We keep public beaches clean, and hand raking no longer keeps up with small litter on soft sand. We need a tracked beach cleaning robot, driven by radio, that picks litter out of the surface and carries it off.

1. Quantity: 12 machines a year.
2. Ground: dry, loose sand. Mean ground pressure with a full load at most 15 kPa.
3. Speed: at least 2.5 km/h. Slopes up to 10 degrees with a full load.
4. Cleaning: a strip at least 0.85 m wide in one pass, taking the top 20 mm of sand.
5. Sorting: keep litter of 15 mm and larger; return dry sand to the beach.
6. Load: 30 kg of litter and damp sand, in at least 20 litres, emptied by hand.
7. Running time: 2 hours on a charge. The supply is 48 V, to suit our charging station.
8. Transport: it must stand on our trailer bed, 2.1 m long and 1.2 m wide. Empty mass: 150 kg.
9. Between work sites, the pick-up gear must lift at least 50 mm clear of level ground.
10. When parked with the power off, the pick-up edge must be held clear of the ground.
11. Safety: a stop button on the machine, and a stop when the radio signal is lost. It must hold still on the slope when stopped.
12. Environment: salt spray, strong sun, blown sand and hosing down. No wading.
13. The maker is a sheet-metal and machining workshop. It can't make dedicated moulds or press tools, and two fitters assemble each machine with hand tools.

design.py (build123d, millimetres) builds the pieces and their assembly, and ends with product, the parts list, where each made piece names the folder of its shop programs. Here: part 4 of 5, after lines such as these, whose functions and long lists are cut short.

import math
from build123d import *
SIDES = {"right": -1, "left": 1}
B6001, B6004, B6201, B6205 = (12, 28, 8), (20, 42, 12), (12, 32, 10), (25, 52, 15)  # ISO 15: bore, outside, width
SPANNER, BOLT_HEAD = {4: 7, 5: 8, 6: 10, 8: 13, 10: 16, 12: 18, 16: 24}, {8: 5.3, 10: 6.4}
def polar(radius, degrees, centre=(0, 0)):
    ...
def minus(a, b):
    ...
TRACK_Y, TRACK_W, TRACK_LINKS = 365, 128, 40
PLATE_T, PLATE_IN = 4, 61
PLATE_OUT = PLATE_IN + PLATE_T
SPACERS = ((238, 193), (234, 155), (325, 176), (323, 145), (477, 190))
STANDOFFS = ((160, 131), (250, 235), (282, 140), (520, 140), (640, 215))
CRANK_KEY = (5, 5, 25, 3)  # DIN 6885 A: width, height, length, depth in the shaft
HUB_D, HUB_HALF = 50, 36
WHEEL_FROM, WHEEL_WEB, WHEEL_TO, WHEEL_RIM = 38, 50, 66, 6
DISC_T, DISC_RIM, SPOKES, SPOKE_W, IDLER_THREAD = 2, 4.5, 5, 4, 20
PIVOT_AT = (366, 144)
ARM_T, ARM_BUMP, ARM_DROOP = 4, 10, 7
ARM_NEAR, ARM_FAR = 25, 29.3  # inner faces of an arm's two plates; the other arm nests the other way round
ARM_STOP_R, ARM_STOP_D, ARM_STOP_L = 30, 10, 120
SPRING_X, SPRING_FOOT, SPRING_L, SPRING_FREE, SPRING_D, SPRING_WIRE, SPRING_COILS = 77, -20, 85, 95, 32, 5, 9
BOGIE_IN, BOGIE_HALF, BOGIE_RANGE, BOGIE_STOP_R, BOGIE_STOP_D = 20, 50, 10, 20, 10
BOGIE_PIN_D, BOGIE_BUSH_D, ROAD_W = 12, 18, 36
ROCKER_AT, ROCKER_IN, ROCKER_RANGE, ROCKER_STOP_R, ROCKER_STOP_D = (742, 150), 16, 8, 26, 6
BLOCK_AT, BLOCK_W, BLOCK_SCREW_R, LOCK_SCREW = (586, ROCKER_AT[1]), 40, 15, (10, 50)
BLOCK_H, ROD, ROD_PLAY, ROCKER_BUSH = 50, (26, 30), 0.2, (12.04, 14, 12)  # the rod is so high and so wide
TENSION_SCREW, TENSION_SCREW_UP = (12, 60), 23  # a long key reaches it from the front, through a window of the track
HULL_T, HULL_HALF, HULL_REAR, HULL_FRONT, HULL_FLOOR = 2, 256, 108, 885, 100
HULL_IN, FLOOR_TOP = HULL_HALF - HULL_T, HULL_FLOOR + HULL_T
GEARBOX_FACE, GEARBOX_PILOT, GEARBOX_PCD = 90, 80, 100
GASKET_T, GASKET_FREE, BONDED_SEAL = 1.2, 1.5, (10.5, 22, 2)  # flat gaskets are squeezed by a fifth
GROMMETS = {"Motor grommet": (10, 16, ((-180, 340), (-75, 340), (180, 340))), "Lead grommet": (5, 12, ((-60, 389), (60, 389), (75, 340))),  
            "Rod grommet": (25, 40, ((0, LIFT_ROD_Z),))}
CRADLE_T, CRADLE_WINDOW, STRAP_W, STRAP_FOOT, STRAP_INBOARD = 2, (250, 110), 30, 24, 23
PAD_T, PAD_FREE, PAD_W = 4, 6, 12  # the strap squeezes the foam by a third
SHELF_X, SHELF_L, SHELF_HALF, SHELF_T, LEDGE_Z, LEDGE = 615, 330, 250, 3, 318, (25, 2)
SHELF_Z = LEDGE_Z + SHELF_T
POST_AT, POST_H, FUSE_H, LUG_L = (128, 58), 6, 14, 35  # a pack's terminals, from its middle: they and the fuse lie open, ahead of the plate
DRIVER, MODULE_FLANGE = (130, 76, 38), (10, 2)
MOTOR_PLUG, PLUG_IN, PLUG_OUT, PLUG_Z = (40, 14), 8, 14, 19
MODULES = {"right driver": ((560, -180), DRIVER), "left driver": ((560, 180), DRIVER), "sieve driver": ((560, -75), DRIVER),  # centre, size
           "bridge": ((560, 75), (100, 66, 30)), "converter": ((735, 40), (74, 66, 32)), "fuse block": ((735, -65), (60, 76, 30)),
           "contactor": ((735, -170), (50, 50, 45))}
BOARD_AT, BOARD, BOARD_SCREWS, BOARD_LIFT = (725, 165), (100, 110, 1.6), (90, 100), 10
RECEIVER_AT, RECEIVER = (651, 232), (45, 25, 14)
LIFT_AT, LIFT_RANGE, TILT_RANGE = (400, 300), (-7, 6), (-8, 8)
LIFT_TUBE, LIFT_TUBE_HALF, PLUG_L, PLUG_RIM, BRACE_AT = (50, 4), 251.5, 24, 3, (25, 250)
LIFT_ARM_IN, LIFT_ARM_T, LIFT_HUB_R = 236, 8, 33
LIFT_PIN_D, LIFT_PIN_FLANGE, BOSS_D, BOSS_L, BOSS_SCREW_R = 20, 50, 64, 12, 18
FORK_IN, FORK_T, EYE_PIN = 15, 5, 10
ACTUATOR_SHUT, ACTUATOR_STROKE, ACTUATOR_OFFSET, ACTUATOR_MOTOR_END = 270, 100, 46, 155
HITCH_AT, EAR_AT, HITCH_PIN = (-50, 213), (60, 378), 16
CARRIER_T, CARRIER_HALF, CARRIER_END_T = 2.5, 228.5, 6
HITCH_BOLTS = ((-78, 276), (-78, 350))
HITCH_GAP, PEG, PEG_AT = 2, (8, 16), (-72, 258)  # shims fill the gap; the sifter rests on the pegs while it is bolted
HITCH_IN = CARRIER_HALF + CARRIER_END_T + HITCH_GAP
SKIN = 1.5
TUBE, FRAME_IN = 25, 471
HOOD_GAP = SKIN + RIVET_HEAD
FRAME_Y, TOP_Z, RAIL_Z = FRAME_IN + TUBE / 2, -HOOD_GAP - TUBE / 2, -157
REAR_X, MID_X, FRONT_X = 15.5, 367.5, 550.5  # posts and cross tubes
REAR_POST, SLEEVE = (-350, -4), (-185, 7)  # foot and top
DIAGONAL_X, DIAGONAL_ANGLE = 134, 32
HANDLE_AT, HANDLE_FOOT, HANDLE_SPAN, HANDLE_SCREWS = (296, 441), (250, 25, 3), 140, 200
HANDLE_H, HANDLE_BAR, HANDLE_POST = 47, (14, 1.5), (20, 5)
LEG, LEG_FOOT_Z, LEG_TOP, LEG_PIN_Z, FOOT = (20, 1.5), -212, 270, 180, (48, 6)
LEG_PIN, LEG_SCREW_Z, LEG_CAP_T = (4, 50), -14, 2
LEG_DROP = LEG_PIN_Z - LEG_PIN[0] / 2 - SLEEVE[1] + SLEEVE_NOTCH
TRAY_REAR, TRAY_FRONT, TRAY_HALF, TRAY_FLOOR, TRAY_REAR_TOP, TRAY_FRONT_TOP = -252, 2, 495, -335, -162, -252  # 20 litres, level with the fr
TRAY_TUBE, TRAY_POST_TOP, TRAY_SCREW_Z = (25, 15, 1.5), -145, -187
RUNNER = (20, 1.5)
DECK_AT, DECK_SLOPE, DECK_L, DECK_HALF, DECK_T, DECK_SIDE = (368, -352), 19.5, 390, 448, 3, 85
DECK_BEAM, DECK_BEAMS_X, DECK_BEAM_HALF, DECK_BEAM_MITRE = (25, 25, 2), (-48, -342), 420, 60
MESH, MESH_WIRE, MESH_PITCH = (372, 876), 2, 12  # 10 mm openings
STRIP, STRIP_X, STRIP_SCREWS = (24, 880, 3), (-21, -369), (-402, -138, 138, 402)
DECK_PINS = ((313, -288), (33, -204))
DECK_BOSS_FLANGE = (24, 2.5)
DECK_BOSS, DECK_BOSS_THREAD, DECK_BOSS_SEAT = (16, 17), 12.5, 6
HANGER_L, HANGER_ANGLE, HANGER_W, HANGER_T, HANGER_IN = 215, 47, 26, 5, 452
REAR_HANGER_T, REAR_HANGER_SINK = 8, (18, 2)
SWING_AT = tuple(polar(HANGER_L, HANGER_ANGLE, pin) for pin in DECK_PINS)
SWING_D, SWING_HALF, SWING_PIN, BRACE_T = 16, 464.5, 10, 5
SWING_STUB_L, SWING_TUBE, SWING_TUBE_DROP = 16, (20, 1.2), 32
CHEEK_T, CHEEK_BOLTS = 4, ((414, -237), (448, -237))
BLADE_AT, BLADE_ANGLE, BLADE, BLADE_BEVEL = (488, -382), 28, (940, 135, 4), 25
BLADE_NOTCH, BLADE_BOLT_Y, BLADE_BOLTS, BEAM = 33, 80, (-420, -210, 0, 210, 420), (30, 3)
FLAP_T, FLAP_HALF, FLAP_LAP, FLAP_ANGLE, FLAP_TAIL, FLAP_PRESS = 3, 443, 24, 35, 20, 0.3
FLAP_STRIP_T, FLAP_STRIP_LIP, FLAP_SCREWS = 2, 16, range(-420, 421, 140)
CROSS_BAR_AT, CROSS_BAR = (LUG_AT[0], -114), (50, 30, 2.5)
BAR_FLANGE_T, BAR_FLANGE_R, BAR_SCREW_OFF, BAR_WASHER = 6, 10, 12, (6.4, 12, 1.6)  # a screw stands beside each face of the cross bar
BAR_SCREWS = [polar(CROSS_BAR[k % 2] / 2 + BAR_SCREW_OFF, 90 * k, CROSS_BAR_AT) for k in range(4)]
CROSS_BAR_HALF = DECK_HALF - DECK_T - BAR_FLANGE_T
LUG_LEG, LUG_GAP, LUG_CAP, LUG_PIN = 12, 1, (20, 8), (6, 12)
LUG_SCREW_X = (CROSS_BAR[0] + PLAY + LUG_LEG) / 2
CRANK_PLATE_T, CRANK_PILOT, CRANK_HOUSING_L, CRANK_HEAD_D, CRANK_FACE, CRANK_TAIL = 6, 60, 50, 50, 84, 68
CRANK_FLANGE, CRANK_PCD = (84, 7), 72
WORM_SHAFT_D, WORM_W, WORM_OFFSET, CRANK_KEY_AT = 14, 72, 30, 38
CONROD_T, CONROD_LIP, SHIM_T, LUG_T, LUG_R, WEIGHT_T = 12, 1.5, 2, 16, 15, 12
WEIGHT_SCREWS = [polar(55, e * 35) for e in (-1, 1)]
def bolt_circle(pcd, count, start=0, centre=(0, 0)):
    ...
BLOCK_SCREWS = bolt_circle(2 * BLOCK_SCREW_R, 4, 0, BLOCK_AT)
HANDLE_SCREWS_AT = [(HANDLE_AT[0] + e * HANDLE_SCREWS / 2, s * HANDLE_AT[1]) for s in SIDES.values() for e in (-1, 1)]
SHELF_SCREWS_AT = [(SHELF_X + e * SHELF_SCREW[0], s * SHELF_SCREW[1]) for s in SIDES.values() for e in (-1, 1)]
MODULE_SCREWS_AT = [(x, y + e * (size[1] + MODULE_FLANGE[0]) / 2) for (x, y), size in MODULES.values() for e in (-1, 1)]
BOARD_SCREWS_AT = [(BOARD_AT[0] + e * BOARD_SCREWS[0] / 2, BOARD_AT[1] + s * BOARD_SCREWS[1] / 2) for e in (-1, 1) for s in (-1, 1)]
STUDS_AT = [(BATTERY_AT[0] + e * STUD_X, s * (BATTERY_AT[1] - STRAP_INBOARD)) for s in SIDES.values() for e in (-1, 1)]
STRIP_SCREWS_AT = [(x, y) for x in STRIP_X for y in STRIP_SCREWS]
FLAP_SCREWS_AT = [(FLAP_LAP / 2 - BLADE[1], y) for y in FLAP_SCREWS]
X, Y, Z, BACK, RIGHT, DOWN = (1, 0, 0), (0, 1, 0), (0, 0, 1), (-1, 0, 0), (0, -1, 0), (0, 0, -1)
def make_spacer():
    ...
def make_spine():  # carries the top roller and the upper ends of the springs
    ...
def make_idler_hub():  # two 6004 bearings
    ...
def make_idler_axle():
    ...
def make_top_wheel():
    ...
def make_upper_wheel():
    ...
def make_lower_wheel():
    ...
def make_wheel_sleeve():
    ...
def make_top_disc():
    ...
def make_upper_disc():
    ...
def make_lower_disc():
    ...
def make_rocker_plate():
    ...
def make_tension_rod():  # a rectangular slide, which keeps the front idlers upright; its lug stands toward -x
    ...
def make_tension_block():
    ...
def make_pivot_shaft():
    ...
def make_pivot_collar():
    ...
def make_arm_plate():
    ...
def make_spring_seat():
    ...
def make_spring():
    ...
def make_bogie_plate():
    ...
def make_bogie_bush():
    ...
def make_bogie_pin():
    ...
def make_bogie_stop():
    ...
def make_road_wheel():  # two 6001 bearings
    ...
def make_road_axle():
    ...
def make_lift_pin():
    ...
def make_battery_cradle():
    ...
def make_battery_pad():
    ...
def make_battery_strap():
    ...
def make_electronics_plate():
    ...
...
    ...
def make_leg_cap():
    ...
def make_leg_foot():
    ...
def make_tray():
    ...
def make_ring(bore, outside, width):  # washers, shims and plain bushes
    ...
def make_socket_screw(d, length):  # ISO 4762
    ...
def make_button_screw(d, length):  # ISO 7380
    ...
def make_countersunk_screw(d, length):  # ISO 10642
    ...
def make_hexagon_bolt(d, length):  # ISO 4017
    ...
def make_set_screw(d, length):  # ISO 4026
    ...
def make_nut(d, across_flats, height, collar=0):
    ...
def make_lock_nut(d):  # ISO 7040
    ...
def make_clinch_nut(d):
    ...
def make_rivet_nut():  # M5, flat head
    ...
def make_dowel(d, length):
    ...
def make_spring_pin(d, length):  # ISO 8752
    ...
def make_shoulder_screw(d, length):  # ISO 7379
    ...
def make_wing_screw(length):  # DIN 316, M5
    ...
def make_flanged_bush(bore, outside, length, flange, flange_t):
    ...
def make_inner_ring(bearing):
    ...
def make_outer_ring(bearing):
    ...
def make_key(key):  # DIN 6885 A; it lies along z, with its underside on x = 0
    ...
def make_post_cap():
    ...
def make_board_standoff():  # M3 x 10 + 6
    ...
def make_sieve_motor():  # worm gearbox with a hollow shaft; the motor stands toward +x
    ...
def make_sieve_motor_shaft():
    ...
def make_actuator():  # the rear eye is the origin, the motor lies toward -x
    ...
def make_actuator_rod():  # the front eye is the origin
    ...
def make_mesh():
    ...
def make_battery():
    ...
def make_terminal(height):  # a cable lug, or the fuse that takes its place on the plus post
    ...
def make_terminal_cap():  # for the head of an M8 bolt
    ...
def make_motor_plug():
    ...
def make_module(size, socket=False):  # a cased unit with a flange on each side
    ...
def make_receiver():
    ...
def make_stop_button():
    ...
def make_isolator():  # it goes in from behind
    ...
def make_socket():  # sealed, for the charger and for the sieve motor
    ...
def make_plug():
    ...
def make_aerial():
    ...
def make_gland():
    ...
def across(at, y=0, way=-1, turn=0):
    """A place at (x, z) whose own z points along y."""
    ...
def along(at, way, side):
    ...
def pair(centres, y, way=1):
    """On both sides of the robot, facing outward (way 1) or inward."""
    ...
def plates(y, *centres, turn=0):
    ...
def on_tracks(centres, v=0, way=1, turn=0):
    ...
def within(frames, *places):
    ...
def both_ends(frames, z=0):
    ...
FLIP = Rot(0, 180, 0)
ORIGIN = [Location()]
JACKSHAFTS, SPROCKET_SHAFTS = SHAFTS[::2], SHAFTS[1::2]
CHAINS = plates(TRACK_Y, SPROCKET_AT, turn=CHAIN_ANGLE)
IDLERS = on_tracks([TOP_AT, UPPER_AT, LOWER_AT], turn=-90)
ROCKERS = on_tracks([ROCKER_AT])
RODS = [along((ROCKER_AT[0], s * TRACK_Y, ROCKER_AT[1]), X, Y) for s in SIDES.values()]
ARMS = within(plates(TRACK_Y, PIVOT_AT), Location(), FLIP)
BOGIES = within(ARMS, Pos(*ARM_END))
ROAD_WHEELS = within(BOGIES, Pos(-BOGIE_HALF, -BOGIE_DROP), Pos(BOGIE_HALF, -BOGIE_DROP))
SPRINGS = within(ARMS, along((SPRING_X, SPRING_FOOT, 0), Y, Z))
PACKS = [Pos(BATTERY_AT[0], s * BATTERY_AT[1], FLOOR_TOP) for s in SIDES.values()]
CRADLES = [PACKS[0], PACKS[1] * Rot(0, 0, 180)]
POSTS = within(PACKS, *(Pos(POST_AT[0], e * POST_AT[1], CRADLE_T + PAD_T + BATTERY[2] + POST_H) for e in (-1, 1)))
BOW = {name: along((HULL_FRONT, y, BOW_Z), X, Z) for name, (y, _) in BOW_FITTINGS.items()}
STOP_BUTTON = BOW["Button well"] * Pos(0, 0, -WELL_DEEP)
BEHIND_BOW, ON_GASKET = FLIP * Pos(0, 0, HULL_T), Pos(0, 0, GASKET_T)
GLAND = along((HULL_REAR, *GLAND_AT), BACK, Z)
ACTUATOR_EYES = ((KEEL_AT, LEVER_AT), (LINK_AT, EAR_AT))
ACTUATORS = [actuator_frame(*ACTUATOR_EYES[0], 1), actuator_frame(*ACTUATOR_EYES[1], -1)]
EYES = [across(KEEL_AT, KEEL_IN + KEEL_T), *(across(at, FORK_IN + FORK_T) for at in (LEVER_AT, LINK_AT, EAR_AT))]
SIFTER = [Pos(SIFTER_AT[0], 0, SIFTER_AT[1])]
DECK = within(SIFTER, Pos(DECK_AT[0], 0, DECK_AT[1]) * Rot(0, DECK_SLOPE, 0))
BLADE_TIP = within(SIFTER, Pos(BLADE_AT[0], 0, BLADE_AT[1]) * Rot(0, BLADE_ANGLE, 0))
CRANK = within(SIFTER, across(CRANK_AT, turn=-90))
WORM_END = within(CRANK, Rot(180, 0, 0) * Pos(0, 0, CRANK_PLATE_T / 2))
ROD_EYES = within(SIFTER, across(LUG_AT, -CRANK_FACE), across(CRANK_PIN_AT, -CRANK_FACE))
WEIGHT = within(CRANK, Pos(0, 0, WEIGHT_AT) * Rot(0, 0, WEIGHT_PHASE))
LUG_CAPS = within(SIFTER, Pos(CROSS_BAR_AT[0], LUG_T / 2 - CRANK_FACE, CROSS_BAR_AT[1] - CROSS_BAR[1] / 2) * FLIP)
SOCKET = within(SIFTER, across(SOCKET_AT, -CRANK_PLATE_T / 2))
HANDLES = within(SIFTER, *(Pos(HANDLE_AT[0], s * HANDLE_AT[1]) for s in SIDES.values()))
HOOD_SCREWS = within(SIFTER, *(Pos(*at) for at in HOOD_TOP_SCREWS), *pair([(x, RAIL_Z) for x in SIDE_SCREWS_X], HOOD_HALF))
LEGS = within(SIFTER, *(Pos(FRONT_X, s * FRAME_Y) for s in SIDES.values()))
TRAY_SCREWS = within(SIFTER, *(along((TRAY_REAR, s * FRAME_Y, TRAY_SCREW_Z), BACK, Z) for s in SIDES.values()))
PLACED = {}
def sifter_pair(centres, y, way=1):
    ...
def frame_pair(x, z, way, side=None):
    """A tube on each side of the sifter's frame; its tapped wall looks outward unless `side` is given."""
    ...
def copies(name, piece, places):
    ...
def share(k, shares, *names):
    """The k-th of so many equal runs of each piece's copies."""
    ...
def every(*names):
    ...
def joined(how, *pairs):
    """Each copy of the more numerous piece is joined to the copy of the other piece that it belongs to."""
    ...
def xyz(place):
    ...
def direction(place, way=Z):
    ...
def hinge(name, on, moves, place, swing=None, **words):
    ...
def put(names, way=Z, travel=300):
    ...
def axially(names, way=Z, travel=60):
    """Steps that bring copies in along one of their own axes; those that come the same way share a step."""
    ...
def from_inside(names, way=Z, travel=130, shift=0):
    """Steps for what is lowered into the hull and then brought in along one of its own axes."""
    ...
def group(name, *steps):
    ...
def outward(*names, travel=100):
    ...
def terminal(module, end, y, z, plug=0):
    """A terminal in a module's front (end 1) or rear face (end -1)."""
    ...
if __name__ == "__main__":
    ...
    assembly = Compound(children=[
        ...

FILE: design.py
        *copies("Standoff washer", make_ring(10.5, 20, 2), on_tracks(STANDOFFS, -PLATE_IN)),  # Standoff washer
        *copies("Standoff screw", make_socket_screw(10, 25), on_tracks(STANDOFFS, 2 - PLATE_IN)),  # Standoff screw
        *copies("Screw seal", make_ring(*BONDED_SEAL), pair(STANDOFFS, HULL_IN, -1)),  # Screw seal
        *copies("Hull screw", make_socket_screw(10, 20), pair(STANDOFFS, HULL_IN - BONDED_SEAL[2], -1)),  # Hull screw
        *copies("Spine", make_spine(), plates(TRACK_Y)),  # Spine
        *copies("Spacer", make_spacer(), on_tracks(SPACERS)),  # Spacer
        *copies("Spacer screw", make_button_screw(8, 16), both_ends(on_tracks(SPACERS), PLATE_OUT)),  # Spacer screw
        *copies("Idler hub", make_idler_hub(), IDLERS),  # Idler hub
        *copies("Idler bearing inner ring", make_inner_ring(B6004), both_ends(IDLERS, HUB_HALF - B6004[2])),  # Idler bearing inner ring
        *copies("Idler bearing outer ring", make_outer_ring(B6004), both_ends(IDLERS, HUB_HALF - B6004[2])),  # Idler bearing outer ring
        *copies("Idler axle", make_idler_axle(), IDLERS),  # Idler axle
        *copies("Top wheel", make_top_wheel(), both_ends(IDLERS[0::3])),  # Top wheel
        *copies("Upper wheel", make_upper_wheel(), both_ends(IDLERS[1::3])),  # Upper wheel
        *copies("Lower wheel", make_lower_wheel(), both_ends(IDLERS[2::3])),  # Lower wheel
        *copies("Wheel sleeve", make_wheel_sleeve(), IDLERS),  # Wheel sleeve
        *copies("Top disc", make_top_disc(), within(IDLERS[0::3], Pos(0, 0, WHEEL_TO))),  # Top disc
        *copies("Upper disc", make_upper_disc(), within(IDLERS[1::3], Pos(0, 0, WHEEL_TO))),  # Upper disc
        *copies("Lower disc", make_lower_disc(), within(IDLERS[2::3], Pos(0, 0, WHEEL_TO))),  # Lower disc
        *copies("Idler washer", make_ring(13, 24, 2.5), within(IDLERS, Pos(0, 0, WHEEL_TO + DISC_T))),  # Idler washer
        *copies("Idler nut", make_lock_nut(12), within(IDLERS, Pos(0, 0, WHEEL_TO + DISC_T + 2.5))),  # Idler nut
        *copies("Rocker plate", make_rocker_plate(), within(plates(TRACK_Y, ROCKER_AT), *(Pos(0, 0, e * (ROCKER_IN + ARM_T / 2)) for e in (-1, 1)))),  # Rocker plate
        *copies("Rocker pin", make_shoulder_screw(12, 40), within(ROCKERS, Pos(0, 0, -ROCKER_IN - ARM_T))),  # Rocker pin
        *copies("Rocker washer", make_ring(10.5, 20, 2), within(ROCKERS, FLIP * Pos(0, 0, ROCKER_IN + ARM_T))),  # Rocker washer
        *copies("Rocker nut", make_lock_nut(10), within(ROCKERS, FLIP * Pos(0, 0, ROCKER_IN + ARM_T + 2))),  # Rocker nut
        *copies("Rocker bush", make_ring(*ROCKER_BUSH), both_ends(ROCKERS, ROD[1] / 2 - ROCKER_BUSH[2])),  # Rocker bush
        *copies("Rocker stop", make_spring_pin(ROCKER_STOP_D, 40), within(ROCKERS, Pos(-ROCKER_STOP_R, 0, -ROCKER_IN - ARM_T) * Rot(0, 0, 90))),  # Rocker stop
        *copies("Tension rod", make_tension_rod(), RODS),  # Tension rod
        *copies("Tension screw", make_set_screw(*TENSION_SCREW), within(RODS, Pos(-TENSION_SCREW_UP, 0, BLOCK_AT[0] + BLOCK_W / 2 - ROCKER_AT[0] + TENSION_SCREW[1]))),  # Tension screw
        *copies("Tension block", make_tension_block(), plates(TRACK_Y, BLOCK_AT)),  # Tension block
        *copies("Lock screw", make_set_screw(*LOCK_SCREW), both_ends(on_tracks([BLOCK_AT]), ROD[1] / 2 + LOCK_SCREW[1])),  # Lock screw
        *copies("Block screw", make_button_screw(5, 16), both_ends(on_tracks(BLOCK_SCREWS), PLATE_OUT)),  # Block screw
        *copies("Pivot shaft", make_pivot_shaft(), on_tracks([PIVOT_AT])),  # Pivot shaft
        *copies("Pivot collar", make_pivot_collar(), both_ends(on_tracks([PIVOT_AT]))),  # Pivot collar
        *copies("Arm plate", make_arm_plate(), within(ARMS, Pos(0, 0, -ARM_FAR - ARM_T / 2), Pos(0, 0, ARM_NEAR + ARM_T / 2))),  # Arm plate
        *copies("Spring seat", make_spring_seat(), within(ARMS, along((SPRING_X, SPRING_FOOT, 0), BACK, Y))),  # Spring seat
        *copies("Spring", make_spring(), SPRINGS),  # Spring
        *copies("Arm stop", make_dowel(ARM_STOP_D, ARM_STOP_L), on_tracks([polar(ARM_STOP_R, 90, PIVOT_AT)], -ARM_STOP_L / 2)),  # Arm stop
        *copies("Bogie pin", make_bogie_pin(), BOGIES),  # Bogie pin
        *copies("Bogie screw", make_button_screw(6, 12), within(within(BOGIES, Pos(), Pos(0, -BOGIE_STOP_R)), Pos(0, 0, ARM_NEAR + ARM_T), FLIP * Pos(0, 0, ARM_FAR + ARM_T))),  # Bogie screw
        *copies("Bogie stop", make_bogie_stop(), within(BOGIES, Pos(0, -BOGIE_STOP_R))),  # Bogie stop
        *copies("Bogie bush", make_bogie_bush(), BOGIES),  # Bogie bush
        *copies("Bogie plate", make_bogie_plate(), both_ends(BOGIES, BOGIE_IN + ARM_T / 2)),  # Bogie plate
        *copies("Road axle", make_road_axle(), ROAD_WHEELS),  # Road axle
        *copies("Road axle screw", make_button_screw(6, 12), both_ends(ROAD_WHEELS, BOGIE_IN + ARM_T)),  # Road axle screw
        *copies("Road wheel", make_road_wheel(), ROAD_WHEELS),  # Road wheel
        *copies("Road bearing inner ring", make_inner_ring(B6001), both_ends(ROAD_WHEELS, ROAD_W / 2 - B6001[2])),  # Road bearing inner ring
        *copies("Road bearing outer ring", make_outer_ring(B6001), both_ends(ROAD_WHEELS, ROAD_W / 2 - B6001[2])),  # Road bearing outer ring

        *copies("Battery cradle", make_battery_cradle(), CRADLES),  # Battery cradle
        *copies("Battery pad", make_battery_pad(), within(PACKS, Pos(0, 0, CRADLE_T))),  # Battery pad
        *copies("Battery", make_battery(), within(PACKS, Pos(0, 0, CRADLE_T + PAD_T))),  # Battery
        *copies("Battery strap", make_battery_strap(), within(CRADLES, Pos(0, STRAP_INBOARD, CRADLE_T))),  # Battery strap
        *copies("Strap nut", make_lock_nut(6), [Pos(*at, FLOOR_TOP + 2 * CRADLE_T) for at in STUDS_AT]),  # Strap nut
        *copies("Main fuse", make_terminal(FUSE_H), POSTS[:1]),  # Main fuse
        *copies("Fuse bolt", make_hexagon_bolt(8, 25), within(POSTS[:1], Pos(0, 0, FUSE_H))),  # Fuse bolt
        *copies("Cable lug", make_terminal(2), POSTS[1:]),  # Cable lug
        *copies("Lug bolt", make_hexagon_bolt(8, 16), within(POSTS[1:], Pos(0, 0, 2))),  # Lug bolt
        *copies("Terminal cap", make_terminal_cap(), [at * Pos(0, 0, 2 if k else FUSE_H) for k, at in enumerate(POSTS)]),  # Terminal cap
        *copies("Electronics plate", make_electronics_plate(), [Pos(0, 0, LEDGE_Z)]),  # Electronics plate
        *copies("Module nut", make_clinch_nut(4), [Pos(*at, LEDGE_Z) * FLIP for at in MODULE_SCREWS_AT]),  # Module nut
        *copies("Board nut", make_clinch_nut(3), [Pos(*at, LEDGE_Z) * FLIP for at in BOARD_SCREWS_AT]),  # Board nut
        *copies("Plate screw", make_socket_screw(5, 12), [Pos(*at, SHELF_Z) for at in SHELF_SCREWS_AT]),  # Plate screw
        *copies("Motor driver", make_module(DRIVER, socket=True), [Pos(*at, SHELF_Z) for at, size in MODULES.values() if size == DRIVER]),  # Motor driver
        *copies("Actuator bridge", make_module(MODULES["bridge"][1], socket=True), [Pos(*MODULES["bridge"][0], SHELF_Z)]),  # Actuator bridge
        *copies("Motor plug", make_motor_plug(), [Pos(terminal(name, -1, 0, PLUG_Z)) for name, (_, size) in MODULES.items() if size == DRIVER]),  # Motor plug
        *copies("Actuator plug", make_motor_plug(), [Pos(terminal("bridge", -1, 0, PLUG_Z))]),  # Actuator plug
        *copies("Converter", make_module(MODULES["converter"][1]), [Pos(*MODULES["converter"][0], SHELF_Z)]),  # Converter
        *copies("Fuse block", make_module(MODULES["fuse block"][1]), [Pos(*MODULES["fuse block"][0], SHELF_Z)]),  # Fuse block
        *copies("Contactor", make_module(MODULES["contactor"][1]), [Pos(*MODULES["contactor"][0], SHELF_Z)]),  # Contactor
        *copies("Module screw", make_socket_screw(4, 8), [Pos(*at, SHELF_Z + MODULE_FLANGE[1]) for at in MODULE_SCREWS_AT]),  # Module screw
        *copies("Board standoff", make_board_standoff(), [Pos(*at, SHELF_Z) for at in BOARD_SCREWS_AT]),  # Board standoff
        *copies("Controller board", make_controller_board(), [Pos(*BOARD_AT, SHELF_Z + BOARD_LIFT)]),  # Controller board
        *copies("Board screw", make_socket_screw(3, 6), [Pos(*at, SHELF_Z + BOARD_LIFT + BOARD[2]) for at in BOARD_SCREWS_AT]),  # Board screw
        *copies("Receiver", make_receiver(), [Pos(*RECEIVER_AT, SHELF_Z)]),  # Receiver
        *copies("Switch gasket", make_ring(22, 30, GASKET_FREE), [STOP_BUTTON, BOW["Isolator"] * BEHIND_BOW]),  # Switch gasket
        *copies("Socket gasket", make_ring(20, 28, GASKET_FREE), [BOW["Charging socket"]]),  # Socket gasket
        *copies("Aerial gasket", make_ring(10, 28, GASKET_FREE), [BOW["Aerial"]]),  # Aerial gasket
        *copies("Stop button", make_stop_button(), [STOP_BUTTON * ON_GASKET]),  # Stop button
        *copies("Isolator", make_isolator(), [BOW["Isolator"] * ON_GASKET.inverse()]),  # Isolator
        *copies("Switch nut", make_nut(22, 27, 5), [STOP_BUTTON * BEHIND_BOW, BOW["Isolator"]]),  # Switch nut
        *copies("Charging socket", make_socket(), [BOW["Charging socket"] * ON_GASKET]),  # Charging socket
        *copies("Aerial", make_aerial(), [BOW["Aerial"] * ON_GASKET]),  # Aerial
        *copies("Aerial nut", make_nut(10, 14, 3), [BOW["Aerial"] * BEHIND_BOW]),  # Aerial nut
        *copies("Gland", make_gland(), [GLAND]),  # Gland
        *copies("Sieve socket", make_socket(), SOCKET),  # Sieve socket
        *copies("Sieve plug", make_plug(), SOCKET),  # Sieve plug
        *copies("Panel nut", make_nut(20, 26, 5), [BOW["Charging socket"] * BEHIND_BOW, GLAND * BEHIND_BOW, SOCKET[0] * FLIP * Pos(0, 0, CRANK_PLATE_T)]),  # Panel nut

        *copies("Lift tube", make_lift_tube(), [across(LIFT_AT)]),  # Lift tube
        *copies("Lift plug", make_lift_plug(), pair([LIFT_AT], LIFT_TUBE_HALF)),  # Lift plug
        *copies("Lift lever", make_lift_lever(), plates(FORK_IN + FORK_T / 2)),  # Lift lever
        *copies("Lift arm", make_lift_arm(), plates(LIFT_ARM_IN + LIFT_ARM_T / 2)),  # Lift arm
        *copies("Lift brace", make_lift_brace(), [across(BRACE_AT)]),  # Lift brace
        *copies("Lift bush", make_flanged_bush(LIFT_PIN_D, LIFT_PIN_D + 3, 21.5, 30, 1.5), pair([LIFT_AT], LIFT_TUBE_HALF)),  # Lift bush
        *copies("Lift pin", make_lift_pin(), pair([LIFT_AT], HULL_HALF + BOSS_L)),  # Lift pin
        *copies("Lift pin screw", make_socket_screw(6, 16), pair(bolt_circle(2 * BOSS_SCREW_R, 2, 0, LIFT_AT), HULL_HALF + BOSS_L + 5)),  # Lift pin screw
        *copies("Actuator", make_actuator(), ACTUATORS),  # Actuator
        *copies("Actuator rod", make_actuator_rod(), [at * Pos(0, 0, math.dist(*eyes)) for at, eyes in zip(ACTUATORS, ACTUATOR_EYES)]),  # Actuator rod
        *copies("Keel pin", make_shoulder_screw(EYE_PIN, 70), EYES[:1]),  # Keel pin
        *copies("Eye pin", make_shoulder_screw(EYE_PIN, 40), EYES[1:]),  # Eye pin
        *copies("Eye washer", make_ring(8.4, 16, 1.6), within(EYES, FLIP)),  # Eye washer
        *copies("Eye nut", make_lock_nut(8), within(EYES, FLIP * Pos(0, 0, 1.6))),  # Eye nut
        *copies("Carrier", make_carrier(), ORIGIN),  # Carrier
        *copies("Carrier end", make_carrier_end(), plates(CARRIER_HALF + CARRIER_END_T / 2)),  # Carrier end
        *copies("Carrier ear", make_carrier_ear(), plates(FORK_IN + FORK_T / 2)),  # Carrier ear
        *copies("Carrier bush", make_flanged_bush(HITCH_PIN, HITCH_PIN + 2, 9, 24, 1), pair([HITCH_AT], LIFT_ARM_IN, -1)),  # Carrier bush
        *copies("Carrier pin", make_shoulder_screw(HITCH_PIN, 10), pair([HITCH_AT], CARRIER_HALF + CARRIER_END_T)),  # Carrier pin
        *copies("Carrier nut", make_nut(12, SPANNER[12], 10.8), pair([HITCH_AT], CARRIER_HALF, -1)),  # Carrier nut
        *copies("Hitch peg", make_dowel(*PEG), pair([PEG_AT], CARRIER_HALF)),  # Hitch peg
        *copies("Hitch shim", make_ring(10.5, 20, HITCH_GAP), pair(HITCH_BOLTS, HITCH_IN - HITCH_GAP)),  # Hitch shim
        *copies("Hitch bolt", make_hexagon_bolt(10, 30), pair(HITCH_BOLTS, HITCH_IN + CARRIER_END_T)),  # Hitch bolt
        *copies("Hitch nut", make_lock_nut(10), pair(HITCH_BOLTS, CARRIER_HALF, -1)),  # Hitch nut

        *copies("Front tube", make_front_tube(), within(SIFTER, along((FRONT_X, -FRAME_IN, TOP_Z), Y, Z))),  # Front tube
        *copies("Hitch tube", make_hitch_tube(), within(SIFTER, along((FRONT_X, -FRAME_IN, RAIL_Z), Y, Z))),  # Hitch tube
        *copies("Crank tube", make_crank_tube(), within(SIFTER, *(along((MID_X, y, TOP_Z), Y, Z) for y in (-FRAME_IN, CRANK_PLATE_T / 2)))),  # Crank tube
        *copies("Cross tube", make_cross_tube(), within(SIFTER, along((REAR_X, -FRAME_IN, TOP_Z), Y, Z))),  # Cross tube
        *copies("Top rail", make_top_rail(), frame_pair(REAR_X + TUBE / 2, TOP_Z, X, Z)),  # Top rail
        *copies("Side rail", make_side_rail(), frame_pair(REAR_X + TUBE / 2, RAIL_Z, X)),  # Side rail
        *copies("Rear post", make_rear_post(), frame_pair(REAR_X, REAR_POST[0], Z)),  # Rear post
        *copies("Leg sleeve", make_leg_sleeve(), frame_pair(FRONT_X, SLEEVE[0], Z)),  # Leg sleeve
        *copies("Diagonal", make_diagonal(), within(SIFTER, *(along((DIAGONAL_X, s * FRAME_IN, TOP_Z), (*polar(1, s * (DIAGONAL_ANGLE - 90)), 0), (0, 0, s)) for s in SIDES.values()))),  # Diagonal
        *copies("Tray rail", make_tray_rail(), frame_pair(REAR_X - TUBE / 2, TRAY_FLOOR - TRAY_TUBE[1] / 2, BACK, Z)),  # Tray rail
        *copies("Tray post", make_tray_post(), frame_pair(TRAY_REAR - TRAY_TUBE[1] / 2, TRAY_FLOOR, Z, X)),  # Tray post
        *copies("Post cap", make_post_cap(), frame_pair(TRAY_REAR - TRAY_TUBE[1] / 2, TRAY_POST_TOP, Z, X)),  # Post cap
        *copies("Tray runner", make_tray_runner(), within(SIFTER, *(along((x + e * RUNNER[1], 0, TRAY_FLOOR - RUNNER[1]), (0, e, 0), Z) for x, e in ((TRAY_REAR, -1), (REAR_X - TUBE / 2, 1))))),  # Tray runner
        *copies("Hitch plate", make_hitch_plate(), within(SIFTER, *plates(HITCH_IN + CARRIER_END_T / 2))),  # Hitch plate
        *copies("Front brace", make_front_brace(), within(SIFTER, *plates(FRAME_IN - BRACE_T / 2))),  # Front brace
        *copies("Rear brace", make_rear_brace(), within(SIFTER, *plates(FRAME_IN - BRACE_T / 2))),  # Rear brace
        *copies("Crank plate", make_crank_plate(), within(SIFTER, across((0, 0)))),  # Crank plate
        *copies("Crank housing", make_crank_housing(), within(CRANK, Pos(0, 0, CRANK_PLATE_T / 2))),  # Crank housing
        *copies("Crank housing screw", make_socket_screw(5, 12), within(CRANK, *(Pos(*at, CRANK_PLATE_T / 2 + CRANK_FLANGE[1]) for at in bolt_circle(CRANK_PCD, 4)))),  # Crank housing screw
        *copies("Crank bearing inner ring", make_inner_ring(B6004), both_ends(within(CRANK, Pos(0, 0, (CRANK_PLATE_T + CRANK_HOUSING_L) / 2)), CRANK_HOUSING_L / 2 - B6004[2])),  # Crank bearing inner ring
        *copies("Crank bearing outer ring", make_outer_ring(B6004), both_ends(within(CRANK, Pos(0, 0, (CRANK_PLATE_T + CRANK_HOUSING_L) / 2)), CRANK_HOUSING_L / 2 - B6004[2])),  # Crank bearing outer ring
        *copies("Crank shaft", make_crank_shaft(), CRANK),  # Crank shaft
        *copies("Crank spacer", make_crank_spacer(), within(CRANK, Pos(0, 0, CRANK_PLATE_T / 2 + B6004[2]))),  # Crank spacer
        *copies("Crank collar", make_crank_collar(), within(CRANK, Pos(0, 0, -CRANK_PLATE_T / 2))),  # Crank collar
        *copies("Counterweight", make_counterweight(), WEIGHT),  # Counterweight
        *copies("Weight segment", make_weight_segment(), within(WEIGHT, Pos(0, 0, -WEIGHT_T), Pos(0, 0, -2 * WEIGHT_T))),  # Weight segment
        *copies("Weight screw", make_socket_screw(8, 35), within(WEIGHT, *(Pos(*at, -2.5 * WEIGHT_T) * FLIP for at in WEIGHT_SCREWS))),  # Weight screw
        *copies("Crank key", make_key(CRANK_KEY), within(CRANK, Pos(WORM_SHAFT_D / 2 - CRANK_KEY[3], 0, -CRANK_KEY_AT))),  # Crank key
        *copies("Sieve motor", make_sieve_motor(), within(WORM_END, Rot(0, 0, 180))),  # Sieve motor
        *copies("Sieve motor shaft", make_sieve_motor_shaft(), WORM_END),  # Sieve motor shaft
        *copies("Sieve motor screw", make_socket_screw(6, 16), within(CRANK, *(Pos(*at, CRANK_PLATE_T / 2) for at in bolt_circle(GEARBOX_PCD, 4, 45)))),  # Sieve motor screw
        *copies("Crank washer", make_ring(6.4, 17, 3), within(WORM_END, Pos(0, 0, WORM_W + 0.4))),  # Crank washer
        *copies("Crank screw", make_socket_screw(6, 20), within(WORM_END, Pos(0, 0, WORM_W + 3.4))),  # Crank screw
        *copies("Con rod", make_con_rod(), within(ROD_EYES[:1], Pos(0, 0, SHIM_T - CONROD_LIP))),  # Con rod
        *copies("Rod bearing inner ring", make_inner_ring(B6201), within(ROD_EYES, Pos(0, 0, SHIM_T))),  # Rod bearing inner ring
        *copies("Rod bearing outer ring", make_outer_ring(B6201), within(ROD_EYES, Pos(0, 0, SHIM_T))),  # Rod bearing outer ring
        *copies("Rod shim", make_ring(12, 18, SHIM_T), ROD_EYES),  # Rod shim
        *copies("Rod pin", make_shoulder_screw(12, 12), ROD_EYES),  # Rod pin
        *copies("Deck", make_deck(), DECK),  # Deck
        *copies("Deck beam", make_deck_beam(), within(DECK, *(across((x, -DECK_BEAM[1] / 2)) for x in DECK_BEAMS_X))),  # Deck beam
        *copies("Cross bar", make_cross_bar(), within(SIFTER, across(CROSS_BAR_AT))),  # Cross bar
        *copies("Bar flange", make_bar_flange(), sifter_pair([CROSS_BAR_AT], CROSS_BAR_HALF)),  # Bar flange
        *copies("Bar washer", make_ring(*BAR_WASHER), sifter_pair(BAR_SCREWS, DECK_HALF)),  # Bar washer
        *copies("Bar screw", make_socket_screw(6, 20), sifter_pair(BAR_SCREWS, DECK_HALF + BAR_WASHER[2])),  # Bar screw
        *copies("Bar nut", make_lock_nut(6), sifter_pair(BAR_SCREWS, CROSS_BAR_HALF, -1)),  # Bar nut
        *copies("Rod lug", make_rod_lug(), within(ROD_EYES[:1], Pos(0, 0, -LUG_T / 2))),  # Rod lug
        *copies("Lug cap", make_lug_cap(), LUG_CAPS),  # Lug cap
        *copies("Lug pin", make_spring_pin(*LUG_PIN), within(LUG_CAPS, Pos(0, 0, LUG_CAP[1] - LUG_PIN[1]))),  # Lug pin
        *copies("Lug screw", make_socket_screw(6, 20), within(LUG_CAPS, *(Pos(e * LUG_SCREW_X, 0, LUG_CAP[1]) for e in (-1, 1)))),  # Lug screw
        *copies("Mesh", make_mesh(), within(DECK, Pos(-DECK_L / 2, 0, DECK_T))),  # Mesh
        *copies("Clamp strip", make_clamp_strip(), within(DECK, *(Pos(x, 0, DECK_T + 2 * MESH_WIRE) for x in STRIP_X))),  # Clamp strip
        *copies("Strip screw", make_button_screw(5, 20), within(DECK, *(Pos(*at, DECK_T + 2 * MESH_WIRE + STRIP[2]) for at in STRIP_SCREWS_AT))),  # Strip screw
        *copies("Strip nut", make_lock_nut(5), within(DECK, *(Pos(*at) * FLIP for at in STRIP_SCREWS_AT))),  # Strip nut
        *copies("Swing bar", make_swing_bar(), within(SIFTER, *(across(polar(-SWING_TUBE_DROP, HANGER_ANGLE, at), HANGER_IN) for at in SWING_AT))),  # Swing bar
        *copies("Swing stub", make_swing_stub(), sifter_pair(SWING_AT, SWING_HALF, -1)),  # Swing stub
        *copies("Hanger", make_hanger(), within(SIFTER, *plates(HANGER_IN + HANGER_T / 2, DECK_PINS[0], turn=HANGER_ANGLE))),  # Hanger
        *copies("Rear hanger", make_rear_hanger(), within(SIFTER, *(across(DECK_PINS[1], s * (HANGER_IN + REAR_HANGER_T / 2), s, HANGER_ANGLE) for s in SIDES.values()))),  # Rear hanger
        *copies("Hanger bush", make_flanged_bush(SWING_PIN, SWING_PIN + 2, 7, 18, 1), sifter_pair(DECK_PINS, HANGER_IN, -1)),  # Hanger bush
        *copies("Deck boss", make_deck_boss(), sifter_pair(DECK_PINS, DECK_HALF)),  # Deck boss
        *copies("Hanger pin", make_shoulder_screw(SWING_PIN, 16), sifter_pair(DECK_PINS, DECK_HALF + DECK_BOSS_FLANGE[1] - DECK_BOSS_SEAT)),  # Hanger pin
        *copies("Hanger washer", make_ring(17, 30, 3), sifter_pair(DECK_PINS, DECK_HALF - DECK_T, -1)),  # Hanger washer
        *copies("Hanger nut", make_nut(16, SPANNER[16], 8), sifter_pair(DECK_PINS, DECK_HALF - DECK_T - 3, -1)),  # Hanger nut
        *copies("Swing bush", make_flanged_bush(SWING_PIN, SWING_PIN + 2, 7, 18, 1), sifter_pair(SWING_AT, FRAME_IN - BRACE_T, -1)),  # Swing bush
        *copies("Swing pin", make_shoulder_screw(SWING_PIN, 10), sifter_pair(SWING_AT, SWING_HALF)),  # Swing pin
        *copies("Blade", make_blade(), BLADE_TIP),  # Blade
        *copies("Blade beam", make_blade_beam(), within(BLADE_TIP, along((sum(BEAM) / 2 - BLADE_BOLT_Y, 0, 0), RIGHT, DOWN))),  # Blade beam
        *copies("Blade screw", make_countersunk_screw(5, 16), within(BLADE_TIP, *(Pos(-BLADE_BOLT_Y, y, BLADE[2]) for y in BLADE_BOLTS))),  # Blade screw
        *copies("Blade nut", make_lock_nut(5), within(BLADE_TIP, *(Pos(-BLADE_BOLT_Y, y, -BEAM[1]) * FLIP for y in BLADE_BOLTS))),  # Blade nut
        *copies("Flap", make_flap(), BLADE_TIP),  # Flap
        *copies("Flap strip", make_flap_strip(), BLADE_TIP),  # Flap strip
        *copies("Flap screw", make_button_screw(5, 16), within(BLADE_TIP, *(Pos(*at, BLADE[2] + FLAP_T + FLAP_STRIP_T) for at in FLAP_SCREWS_AT))),  # Flap screw
        *copies("Flap nut", make_lock_nut(5), within(BLADE_TIP, *(Pos(*at) * FLIP for at in FLAP_SCREWS_AT))),  # Flap nut
        *copies("Cheek", make_cheek(), within(SIFTER, *plates(FRAME_IN + CHEEK_T / 2))),  # Cheek
        *copies("Cheek bolt", make_hexagon_bolt(8, 20), sifter_pair(CHEEK_BOLTS, FRAME_IN + CHEEK_T)),  # Cheek bolt
        *copies("Cheek nut", make_lock_nut(8), sifter_pair(CHEEK_BOLTS, FRAME_IN - BRACE_T, -1)),  # Cheek nut
        *copies("Hood", make_hood(), SIFTER),  # Hood
        *copies("Motor box", make_motor_box(), SIFTER),  # Motor box
        *copies("Hood nut", make_rivet_nut(), within(HOOD_SCREWS, Pos(0, 0, -HOOD_GAP))),  # Hood nut
        *copies("Hood screw", make_wing_screw(16), HOOD_SCREWS),  # Hood screw
        *copies("Handle foot", make_handle_foot(), HANDLES),  # Handle foot
        *copies("Handle post", make_handle_post(), within(HANDLES, *(along((e * HANDLE_SPAN / 2, 0, HANDLE_H), X, Z) for e in (-1, 1)))),  # Handle post
        *copies("Handle bar", make_handle_bar(), within(HANDLES, along(((HANDLE_POST[1] - HANDLE_SPAN) / 2, 0, HANDLE_H), X, Z))),  # Handle bar
        *copies("Handle screw", make_socket_screw(10, 20), within(SIFTER, *(Pos(*at, HANDLE_FOOT[2]) for at in HANDLE_SCREWS_AT))),  # Handle screw
        *copies("Handle nut", make_lock_nut(10), within(SIFTER, *(Pos(*at, -SKIN) * FLIP for at in HANDLE_SCREWS_AT))),  # Handle nut
        *copies("Leg", make_leg(), within(LEGS, Pos(0, 0, LEG_FOOT_Z + FOOT[1]) * Rot(0, 0, 90))),  # Leg
        *copies("Leg foot", make_leg_foot(), within(LEGS, Pos(0, 0, LEG_FOOT_Z))),  # Leg foot
        *copies("Leg pin", make_spring_pin(*LEG_PIN), within(LEGS, along((0, -LEG_PIN[1] / 2, LEG_PIN_Z), Y, Z))),  # Leg pin
        *copies("Leg cap", make_leg_cap(), within(LEGS, Pos(0, 0, LEG_TOP))),  # Leg cap
        *copies("Leg nut", make_nut(5, 10, 4), sifter_pair([(FRONT_X, LEG_SCREW_Z)], FRAME_IN + TUBE)),  # Leg nut
        *copies("Leg screw", make_wing_screw(10), sifter_pair([(FRONT_X, LEG_SCREW_Z)], FRAME_Y + LEG[0] / 2 + 10)),  # Leg screw
        *copies("Tray", make_tray(), SIFTER),  # Tray
        *copies("Tray nut", make_clinch_nut(5), within(TRAY_SCREWS, FLIP * Pos(0, 0, SKIN))),  # Tray nut
        *copies("Tray screw", make_wing_screw(20), within(TRAY_SCREWS, Pos(0, 0, TRAY_TUBE[1]))),  # Tray screw
    ])

    bodies = {"hull": []}
    joints, stops, couples, springs, bends, drives, order = [], [], [], [], [], [], []

    for k, (side, s) in enumerate(SIDES.items()):
        out, inward, track = (0, s, 0), (0, -s, 0), f"Track-{k + 1}"

        def mine(*names):
            return share(k, 2, *names)

        # Chain drive
        on_shaft = ("Chain sprocket", "Chain key", "Cap screw", "Drive bearing inner ring")
        bodies[f"{side} jackshaft"] = mine("Jackshaft", "Track motor shaft", "Motor hub", "Coupling spider", "Coupling", "Coupling key", "Shaft cap", "Cap seal") + share(2 * k, 4, *on_shaft)
        bodies[f"{side} sprocket"] = mine("Sprocket shaft", "Track sprocket", "Sprocket collar", "Collar screw", "Sprocket key", "End washer") + share(2 * k + 1, 4, *on_shaft)
        joints += [hinge(f"{side} drive", "hull", f"{side} jackshaft", JACKSHAFTS[k]), hinge(f"{side} sprocket", "hull", f"{side} sprocket", SPROCKET_SHAFTS[k])]
        couples += [{"follows": f"{side} sprocket", "drive": f"{side} drive", "between": mine("Chain sprocket")[::-1], "belt": f"Chain-{k + 1}"}]
        drives += [{"joint": f"{side} drive", "by": mine("Track motor", "Track motor shaft"), "rated": 36, "peak": 70, "speed": 720, "brake": True}]
        on_seat = axially(mine("Sprocket key"), X) + put(mine("Track sprocket", "Sprocket collar"), out, 120) + axially(mine("Collar screw"))
        for j, (shaft, hub) in enumerate((("Jackshaft", []), ("Sprocket shaft", on_seat))):
            keys = share(2 * k + j, 4, "Chain key") + ([] if j else mine("Coupling key"))
            fitted = [axially(share(2 * k + j, 4, *names), Z, 80) for names in (["Shaft seal"], ["Drive bearing inner ring", "Drive bearing outer ring"], ["Bearing housing"])]
            order += group(f"{side} {shaft.lower()}", put(mine(shaft)), hub, *fitted[:2], axially(keys, X), fitted[2])

        # Idlers
        bodies[f"{side} rocker"] = mine("Rocker plate", "Rocker pin", "Rocker washer", "Rocker nut") + mine("Idler hub")[1:] + mine("Idler bearing outer ring")[2:]
        joints += [hinge(f"{side} rocker", "hull", f"{side} rocker", ROCKERS[k], [-ROCKER_RANGE, ROCKER_RANGE], holds_by="load")]  # the track's tension and the ground set it
        stops += [{"joint": f"{side} rocker", "at": e * ROCKER_RANGE, "between": [mine("Rocker plate")[0], *mine("Rocker stop")]} for e in (-1, 1)]
        idler_steps, outer_wheels = [], []
        for j, which in enumerate(("Top", "Upper", "Lower")):
            idler, n = f"{side} {which.lower()} idler", 3 * k + j
            outer, inner = mine(f"{which} wheel")
            bodies[idler] = [outer, inner] + mine(f"{which} disc") + share(n, 6, "Idler axle", "Wheel sleeve", "Idler washer", "Idler nut", "Idler bearing inner ring")
            joints += [hinge(idler, f"{side} rocker" if j else "hull", idler, IDLERS[n])]
            couples += [{"follows": idler, "drive": f"{side} sprocket", "between": [inner, *mine("Track sprocket")], "belt": track}]
            bends += [[track, outer]] if j else []
            order += group(idler, put(share(n, 6, "Idler axle")), put(inner, out, 160))
            idler_steps += [axially(share(n, 6, "Idler bearing inner ring", "Idler bearing outer ring")) + put(f"@{idler}", inward, 160)]
            outer_wheels += put([outer] + share(n, 6, "Wheel sleeve") + mine(f"{which} disc") + share(n, 6, "Idler washer", "Idler nut"), out, 60)
        order += group(f"{side} tension rod", put(mine("Tension rod")), axially(mine("Rocker bush")), axially(mine("Tension screw")))
        order += group(f"{side} rocker", put(mine("Rocker plate")[0]), put(mine("Idler hub")[1:] + mine("Rocker plate")[1:], RIGHT, 100), put(f"@{side} tension rod", BACK, 100),
                       *(axially(mine(name)) for name in ("Rocker stop", "Rocker pin", "Rocker washer", "Rocker nut")), *idler_steps[1:],
                       put(mine("Tension block"), BACK, 100), axially(mine("Lock screw")))

        # Suspension
        for j, end in enumerate(("front", "rear")):
            arm, bogie, n = f"{side} {end} arm", f"{side} {end} bogie", 2 * k + j
            far, near = share(n, 4, "Arm plate")
            swing = [-ARM_DROOP, ARM_BUMP] if j else [-ARM_BUMP, ARM_DROOP]
            bodies[arm] = share(n, 4, "Arm plate", "Spring seat", "Bogie pin", "Bogie screw", "Bogie stop")
            bodies[bogie] = share(n, 4, "Bogie plate", "Bogie bush", "Road axle", "Road axle screw", "Road bearing inner ring")
            joints += [hinge(arm, "hull", arm, ARMS[n], swing), hinge(bogie, arm, bogie, BOGIES[n], [-BOGIE_RANGE, BOGIE_RANGE], holds_by="load")]  # the ground sets it
            stops += [{"joint": arm, "at": at, "between": [near, *mine("Arm stop")]} for at in swing]
            stops += [{"joint": bogie, "at": e * BOGIE_RANGE, "between": [share(n, 4, "Bogie plate")[0], f"Bogie stop-{n + 1}"]} for e in (-1, 1)]
            springs += [{"copy": f"Spring-{n + 1}", "from": [arm, xyz(SPRINGS[n])], "to": ["hull", xyz(SPRINGS[n] * Pos(0, 0, SPRING_L))]}]
            for m in (2 * n, 2 * n + 1):  # the road wheels only roll on the track's lower run
                wheel = f"road wheel {m + 1}"
                bodies[wheel] = share(m, 8, "Road wheel", "Road bearing outer ring")
                joints += [hinge(wheel, bogie, wheel, ROAD_WHEELS[m])]
                couples += [{"follows": wheel, "drive": f"{side} sprocket", "between": [f"Road wheel-{m + 1}", *mine("Track sprocket")], "belt": track}]
                order += group(wheel, put(f"Road wheel-{m + 1}"), axially([f"Road axle-{m + 1}"]), axially(share(m, 8, "Road bearing inner ring", "Road bearing outer ring")))
            one, other = share(n, 4, "Bogie plate")
            order += group(bogie, put(f"Bogie bush-{n + 1}"), axially([one]), put([f"@road wheel {m + 1}" for m in (2 * n, 2 * n + 1)], direction(PLACED[other]), 60),
                           axially([other]), axially(share(n, 4, "Road axle screw")), axially(share(n, 4, "Bogie pin", "Bogie stop"), DOWN))
            order += group(arm, put(far), put([f"Spring seat-{n + 1}", near], direction(ARMS[n]), 60), put(f"@{bogie}", DOWN, 100),
                           axially(share(n, 4, "Bogie screw")))
        order += group(f"{side} spine", put(mine("Spine")), put(mine("Spacer") + mine("Idler hub")[:1], out, 100), idler_steps[0], put(mine("Spring"), DOWN, 150),
                       put([f"@{side} front arm", f"@{side} rear arm"], DOWN, 200), axially(mine("Arm stop"), Z, 130), axially(mine("Pivot shaft"), Z, 100), axially(mine("Pivot collar")))

        order += group(f"{side} tail web", put(mine("Tail web")), axially(mine("Jack nut")), axially(mine("Jack screw")))
        order += group(f"{side} side plate", put(mine("Side plate")), axially(mine("Case nut")))
        order += group(f"{side} case back", put(mine("Case back")), put(mine("Case gasket"), out, 30))
        order += group(f"{side} case", put(mine("Case face")), put(mine("Case band"), inward, 30), axially(mine("Case plug")))
        # The chain is closed with a connecting link. The slack track is hooked over the sprocket and laid round the inner idler wheels; the outer ones go on after it
        order += group(f"{side} track unit", put(mine("Inner plate")), put(mine("Standoff"), inward, 30), axially(mine("Standoff washer")), axially(mine("Standoff screw")),
                       put([f"@{side} jackshaft", f"@{side} sprocket shaft"], out, 160), put(f"@{side} tail web", direction(CHAINS[k], Y), 120),
                       put([f"@{side} {name}" for name in ("spine", "rocker", "side plate", "case back")], out, 160),
                       axially(mine("Slot washer")), axially(mine("Housing screw", "Slot screw", "Web screw", "Spacer screw", "Block screw")),
                       *(axially(mine(name)) for name in ("Chain sprocket", "Shaft cap", "Cap seal", "End washer", "Cap screw")), [{"put": mine("Chain"), "in_place": "wound"}],
                       put(mine("Chain guide") + [f"@{side} case"], out, 60), axially(mine("Case screw")), [{"put": [track], "in_place": "wound"}],
                       outer_wheels, put(mine("Coupling"), inward, 80))

        order += group(f"{side} motor", [{"put": mine("Track motor", "Track motor shaft")}], axially(mine("Motor spacer")))
        order += group(f"{side} pack", put(mine("Battery cradle", "Battery pad", "Battery", "Battery strap")))
        order += group(f"{side} keel", put(mine("Keel")), axially(mine("Keel boss"), DOWN))
        order += group(f"{side} ledge", put(mine("Ledge")), axially(mine("Ledge nut")))

        # Parking leg and handle
        bodies[f"{side} leg"] = mine("Leg", "Leg foot", "Leg pin", "Leg cap")
        travel = [-LEG_DROP, SLEEVE[0] - LEG_FOOT_Z - FOOT[1]]
        joints += [{"name": f"{side} leg", "type": "slide", "on": "sifter", "moves": f"{side} leg", "at": xyz(LEGS[k]), "axis": Z, "range": travel, "after": {"lift": 4},
                    "holds_by": mine("Leg screw", "Leg")}]
        stops += [{"joint": f"{side} leg", "at": at, "between": mine(name, "Leg sleeve")} for at, name in zip(travel, ("Leg pin", "Leg foot"))]
        order += group(f"{side} leg", put(mine("Leg")), put(mine("Leg foot"), DOWN, 30), put(mine("Leg cap"), Z, 30))
        order += group(f"{side} handle", put(mine("Handle foot", "Handle post", "Handle bar"), Z, 60))

    # Lift, tilt and sieve
    SIFTER_FRAME = ("Front tube", "Hitch tube", "Crank tube", "Cross tube", "Top rail", "Side rail", "Rear post", "Leg sleeve", "Diagonal", "Tray rail", "Tray post", "Hitch plate", "Front brace", "Rear brace", "Crank plate",
                    "Tray runner", "Post cap")
    ON_ROD_PIN, ON_HANGER = ("Rod pin", "Rod shim", "Rod bearing inner ring"), ("Hanger bush", "Swing stub", "Swing pin")
    hangers = every("Hanger"), every("Rear hanger")
    on_keel, on_lever, on_link, on_ear = ([pin, *share(k, 4, "Eye washer", "Eye nut")] for k, pin in enumerate(every("Keel pin", "Eye pin")))
    bodies |= {
        "lift arms": every("Lift tube", "Lift plug", "Lift lever", "Lift arm", "Lift brace", "Lift bush", "Carrier bush") + on_lever + on_link,
        "lift actuator": ["Actuator-1"], "lift rod": ["Actuator rod-1"], "tilt actuator": ["Actuator-2"], "tilt rod": ["Actuator rod-2"],
        "sifter": every("Carrier", "Carrier end", "Carrier ear", "Carrier pin", "Carrier nut", "Hitch bolt", "Hitch nut", *SIFTER_FRAME, "Crank housing", "Crank housing screw",
                        "Crank bearing outer ring", "Sieve motor", "Sieve motor screw", "Sieve socket", "Sieve plug", "Swing bush", "Blade", "Blade beam", "Blade screw", "Blade nut",
                        "Cheek", "Cheek bolt", "Cheek nut", "Hood", "Motor box", "Hood nut", "Hood screw", "Handle foot", "Handle post", "Handle bar", "Handle screw", "Handle nut",
                        "Leg nut", "Leg screw", "Tray", "Tray nut", "Tray screw", "Hitch peg", "Hitch shim", "Flap", "Flap strip", "Flap screw", "Flap nut") + on_ear + ["Panel nut-3"],
        "crank": every("Crank shaft", "Counterweight", "Weight segment", "Weight screw", "Crank spacer", "Crank collar",
                       "Crank key", "Crank bearing inner ring", "Sieve motor shaft", "Crank washer", "Crank screw") + share(1, 2, *ON_ROD_PIN),
        "con rod": every("Con rod", "Rod bearing outer ring"),
        "deck": every("Deck", "Deck beam", "Deck boss", "Cross bar", "Bar flange", "Bar washer", "Bar screw", "Bar nut", "Rod lug", "Lug cap", "Lug pin", "Lug screw",
                      "Mesh", "Clamp strip", "Strip screw", "Strip nut", "Hanger pin", "Hanger washer", "Hanger nut") + share(0, 2, *ON_ROD_PIN),
        "front hangers": ["Swing bar-1"] + hangers[0] + every(*ON_HANGER)[0::2], "rear hangers": ["Swing bar-2"] + hangers[1] + every(*ON_HANGER)[1::2],
    }
    joints += [hinge("lift", "hull", "lift arms", across(LIFT_AT), LIFT_RANGE), hinge("tilt", "lift arms", "sifter", across(HITCH_AT), TILT_RANGE),
               hinge("crank", "sifter", "crank", CRANK[0]), hinge("con rod", "crank", "con rod", ROD_EYES[1]),
               hinge("front hangers", "sifter", "front hangers", PLACED["Swing stub-1"]), hinge("rear hangers", "sifter", "rear hangers", PLACED["Swing stub-2"]),
               hinge("deck", "front hangers", "deck", PLACED["Hanger-1"])]
    loops = [{"between": ["rear hangers", "deck"], "at": xyz(PLACED["Rear hanger-1"]), "axis": Y}, {"between": ["con rod", "deck"], "at": xyz(ROD_EYES[0]), "axis": Y}]
    for k, (name, base, moved, pivot) in enumerate((("lift", "hull", "lift arms", LIFT_AT), ("tilt", "lift arms", "sifter", HITCH_AT))):
        rear, front = ACTUATOR_EYES[k]
        lever = Vector(minus(front, pivot)).cross(Vector(minus(front, rear)).normalized()).length
        joints += [hinge(f"{name} actuator", base, f"{name} actuator", ACTUATORS[k]),
                   {"name": f"{name} rod", "type": "slide", "on": f"{name} actuator", "moves": f"{name} rod", "at": xyz(ACTUATORS[k]), "axis": direction(ACTUATORS[k]),
                    "range": [round(ACTUATOR_SHUT + out - math.dist(rear, front), 1) for out in (0, ACTUATOR_STROKE)]}]  # the whole stroke; the end switches are set inside it
        loops += [{"between": [f"{name} rod", moved], "at": xyz(across(front)), "axis": Y}]
        # The actuators have no brake: their screws lock themselves
        drives += [{"joint": name, "by": share(k, 2, "Actuator", "Actuator rod"), "rated": int(6 * lever), "peak": int(6 * lever), "speed": round(math.degrees(5 / lever), 1), "brake": True}]
    drives += [{"joint": "crank", "by": every("Sieve motor", "Sieve motor shaft"), "rated": 5, "peak": 12, "speed": 2800}]
    bends += [["Flap-1", copy] for copy in every("Mesh") + share(0, 2, "Clamp strip", "Strip screw")]

    under_hood_nuts = [tube for k in (1, 2) for tube in (*[f"Top rail-{k}"] * 2, *[f"Diagonal-{k}"] * 2, "Front tube-1")] + sorted(2 * every("Side rail"))
    joins = [
        *joined("weld", ("Hull tub", "Hull side"), ("Hull tub", "Bulkhead"), ("Hull side", "Bulkhead"), ("Hull tub", "Hull frame"), ("Hull side", "Hull frame"), ("Hull side", "Hull rib"),
                ("Hull tub", "Hull rib"), ("Hull tub", "Keel"), ("Bulkhead", "Keel"), ("Keel", "Keel boss"), ("Hull tub", "Strap stud"), ("Ledge", "Ledge nut"), ("Lift tube", "Lift plug"),
                ("Hitch tube", "Leg sleeve"), ("Hitch tube", "Hitch plate"), ("Hitch tube", "Crank plate"), ("Hull tub", "Bumper"), ("Hull tub", "Button well"), ("Hull tub", "Knob bracket"), ("Knob bracket", "Knob boss"), ("Hull side", "Pivot boss"),
                ("Hull side", "Ledge"), ("Hull side", "Lid post"), ("Case face", "Case band"), ("Spine", "Spacer"), ("Spring seat", "Arm plate"), ("Lift tube", "Lift lever"),
                ("Lift tube", "Lift arm"), ("Lift brace", "Lift arm"), ("Carrier", "Carrier end"), ("Carrier", "Carrier ear"), ("Front tube", "Leg sleeve"), ("Front tube", "Hitch plate"),
                ("Front tube", "Crank plate"), ("Top rail", "Leg sleeve"), ("Top rail", "Rear post"), ("Top rail", "Diagonal"), ("Top rail", "Front brace"), ("Top rail", "Rear brace"),
                ("Side rail", "Leg sleeve"), ("Side rail", "Rear post"), ("Side rail", "Front brace"), ("Side rail", "Rear brace"), ("Rear post", "Tray rail"), ("Tray rail", "Tray post"),
                ("Crank shaft", "Counterweight"), ("Cross bar", "Bar flange"), ("Deck", "Deck beam"), ("Blade beam", "Cheek"), ("Hood", "Motor box"), ("Handle foot", "Handle post"),
                ("Handle bar", "Handle post"), ("Leg", "Leg foot"), ("Leg", "Leg cap"), ("Leg sleeve", "Leg nut")),
        *joined("weld", *((name, "Crank tube") for name in ("Top rail", "Diagonal", "Crank plate")), ("Cross tube", "Rear post")),
        *([runner, rail, "weld"] for runner in every("Tray runner") for rail in every("Tray rail")),
        *([f"Spine-{k + 1}", share(k, 2, "Idler hub")[0], "weld"] for k in range(2)),
        *([plate, hub, "weld"] for k in range(2) for plate in share(k, 2, "Rocker plate") for hub in share(k, 2, "Idler hub")[1:]),
        *([f"Swing bar-{k + 1}", hanger, "weld"] for k in range(2) for hanger in hangers[k]),
        *([copy, hanger, how] for name, how in (("Swing stub", "weld"), ("Hanger bush", "press")) for k in range(2) for copy, hanger in zip(every(name)[k::2], hangers[k])),
        *joined("press", ("Bearing housing", "Drive bearing outer ring"), ("Bearing housing", "Shaft seal"), ("Idler hub", "Idler bearing outer ring"),
                ("Idler axle", "Idler bearing inner ring"), ("Tension rod", "Rocker bush"), ("Tension rod", "Rocker stop"), ("Carrier end", "Hitch peg"), ("Pivot shaft", "Pivot collar"),
                ("Spine", "Arm stop"), ("Road axle", "Road bearing inner ring"), ("Road wheel", "Road bearing outer ring"), ("Lift plug", "Lift bush"),
                ("Lift arm", "Carrier bush"), ("Crank housing", "Crank bearing outer ring"), ("Crank shaft", "Crank bearing inner ring"), ("Con rod", "Rod bearing outer ring"),
                ("Shaft cap", "Cap seal"), ("Tray post", "Post cap"), ("Lug cap", "Lug pin"),
                ("Leg", "Leg pin"), ("Tray", "Tray nut"), ("Side plate", "Case nut"), ("Electronics plate", "Module nut"), ("Electronics plate", "Board nut")),
        *([bolt, cap, "press"] for bolt, cap in zip(every("Fuse bolt", "Lug bolt"), every("Terminal cap"))),
        *([tube, nut, "crimp"] for tube, nut in zip(under_hood_nuts, every("Hood nut"))),
        *([shaft, ring, "press"] for k in range(2) for j, shaft in enumerate(share(k, 2, "Jackshaft", "Sprocket shaft")) for ring in share(2 * k + j, 4, "Drive bearing inner ring")),
        *([f"Idler axle-{3 * k + j + 1}", share(k, 2, name)[1], "press"] for k in range(2) for j, name in enumerate(("Top wheel", "Upper wheel", "Lower wheel"))),
        *([brace, bush, "press"] for k in range(2) for brace, bush in zip(share(k, 2, "Front brace", "Rear brace"), share(k, 2, "Swing bush"))),
        *joined("snap", *(("Bulkhead", name) for name in GROMMETS), ("Case face", "Case plug"), ("Hull tub", "Drain plug")),
        ["Receiver-1", "Electronics plate-1", "glue"], *joined("glue", ("Battery cradle", "Battery pad"), ("Case back", "Case gasket")),  # all on double-sided tape
        *joined("clamp", ("Sprocket shaft", "Sprocket collar")),
    ]

    order += group("lift frame", put("Lift tube-1"), outward("Lift lever", "Lift arm", "Lift plug", travel=260), put("Lift brace-1"), axially(every("Lift bush", "Carrier bush")))
    order += group("carrier", put("Carrier-1"), outward("Carrier end"), put(every("Carrier ear"), X, 150), axially(every("Hitch peg")))
    order += group("electronics", put("Electronics plate-1"), axially(every("Module nut", "Board nut")), put(every("Motor driver", "Actuator bridge", "Converter", "Fuse block", "Contactor", "Receiver"), Z, 60),
                   axially(every("Module screw", "Board standoff")), put("Controller board-1", Z, 60), axially(every("Board screw")))
    order += group("lid", put("Lid-1"), *(axially(every(name)) for name in ("Pull gasket", "Flush pull", "Pull screw", "Pull nut")))
    for k, end in enumerate(("front", "rear")):
        order += group(f"{end} hangers", put(f"Swing bar-{k + 1}"), *(put([hangers[k][j], f"Swing stub-{2 * j + k + 1}"], (0, s, 0), 40) for j, s in enumerate(SIDES.values())),
                       axially(every("Hanger bush")[k::2]))
    order += group("cross bar", put("Cross bar-1"), outward("Bar flange"))
    order += group("deck", put("Deck-1"), put(every("Deck beam"), DOWN), put("@cross bar"), axially(every("Bar washer")), axially(every("Bar screw")),
                   from_inside(every("Bar nut")[0::2], travel=30), from_inside(every("Bar nut")[1::2], travel=30, shift=60), axially(every("Mesh"), BACK, 450),
                   *(axially(every(name), Z, 100) for name in ("Clamp strip", "Strip screw", "Strip nut", "Deck boss", "Hanger washer", "Hanger nut")),
                   put("Rod lug-1"), axially(every("Lug cap")), axially(every("Lug pin", "Lug screw")), put(["@front hangers", "@rear hangers"]), axially(every("Hanger pin")))

    order += group("crank housing", put("Crank housing-1"), axially(every("Crank spacer")), axially(every("Crank bearing inner ring", "Crank bearing outer ring")))
    order += group("crank", put("Crank shaft-1"), axially(every("Counterweight")), put(every("Weight segment"), Y, 150), axially(every("Weight screw")), axially(every("Crank key"), X))
    order += group("con rod", put("Con rod-1"), axially(every("Rod bearing inner ring", "Rod bearing outer ring")))
    order += group("blade", put("Blade beam-1"), outward("Cheek"), *(axially(every(name), Z, 200) for name in ("Blade", "Blade screw", "Blade nut", "Flap", "Flap strip", "Flap screw", "Flap nut")))
    order += group("tray", put("Tray-1"), axially(every("Tray nut")))
    order += group("hood", put("Hood-1"), put(["Motor box-1", "@right handle", "@left handle"], Z, 100), axially(every("Handle screw")), axially(every("Handle nut")))
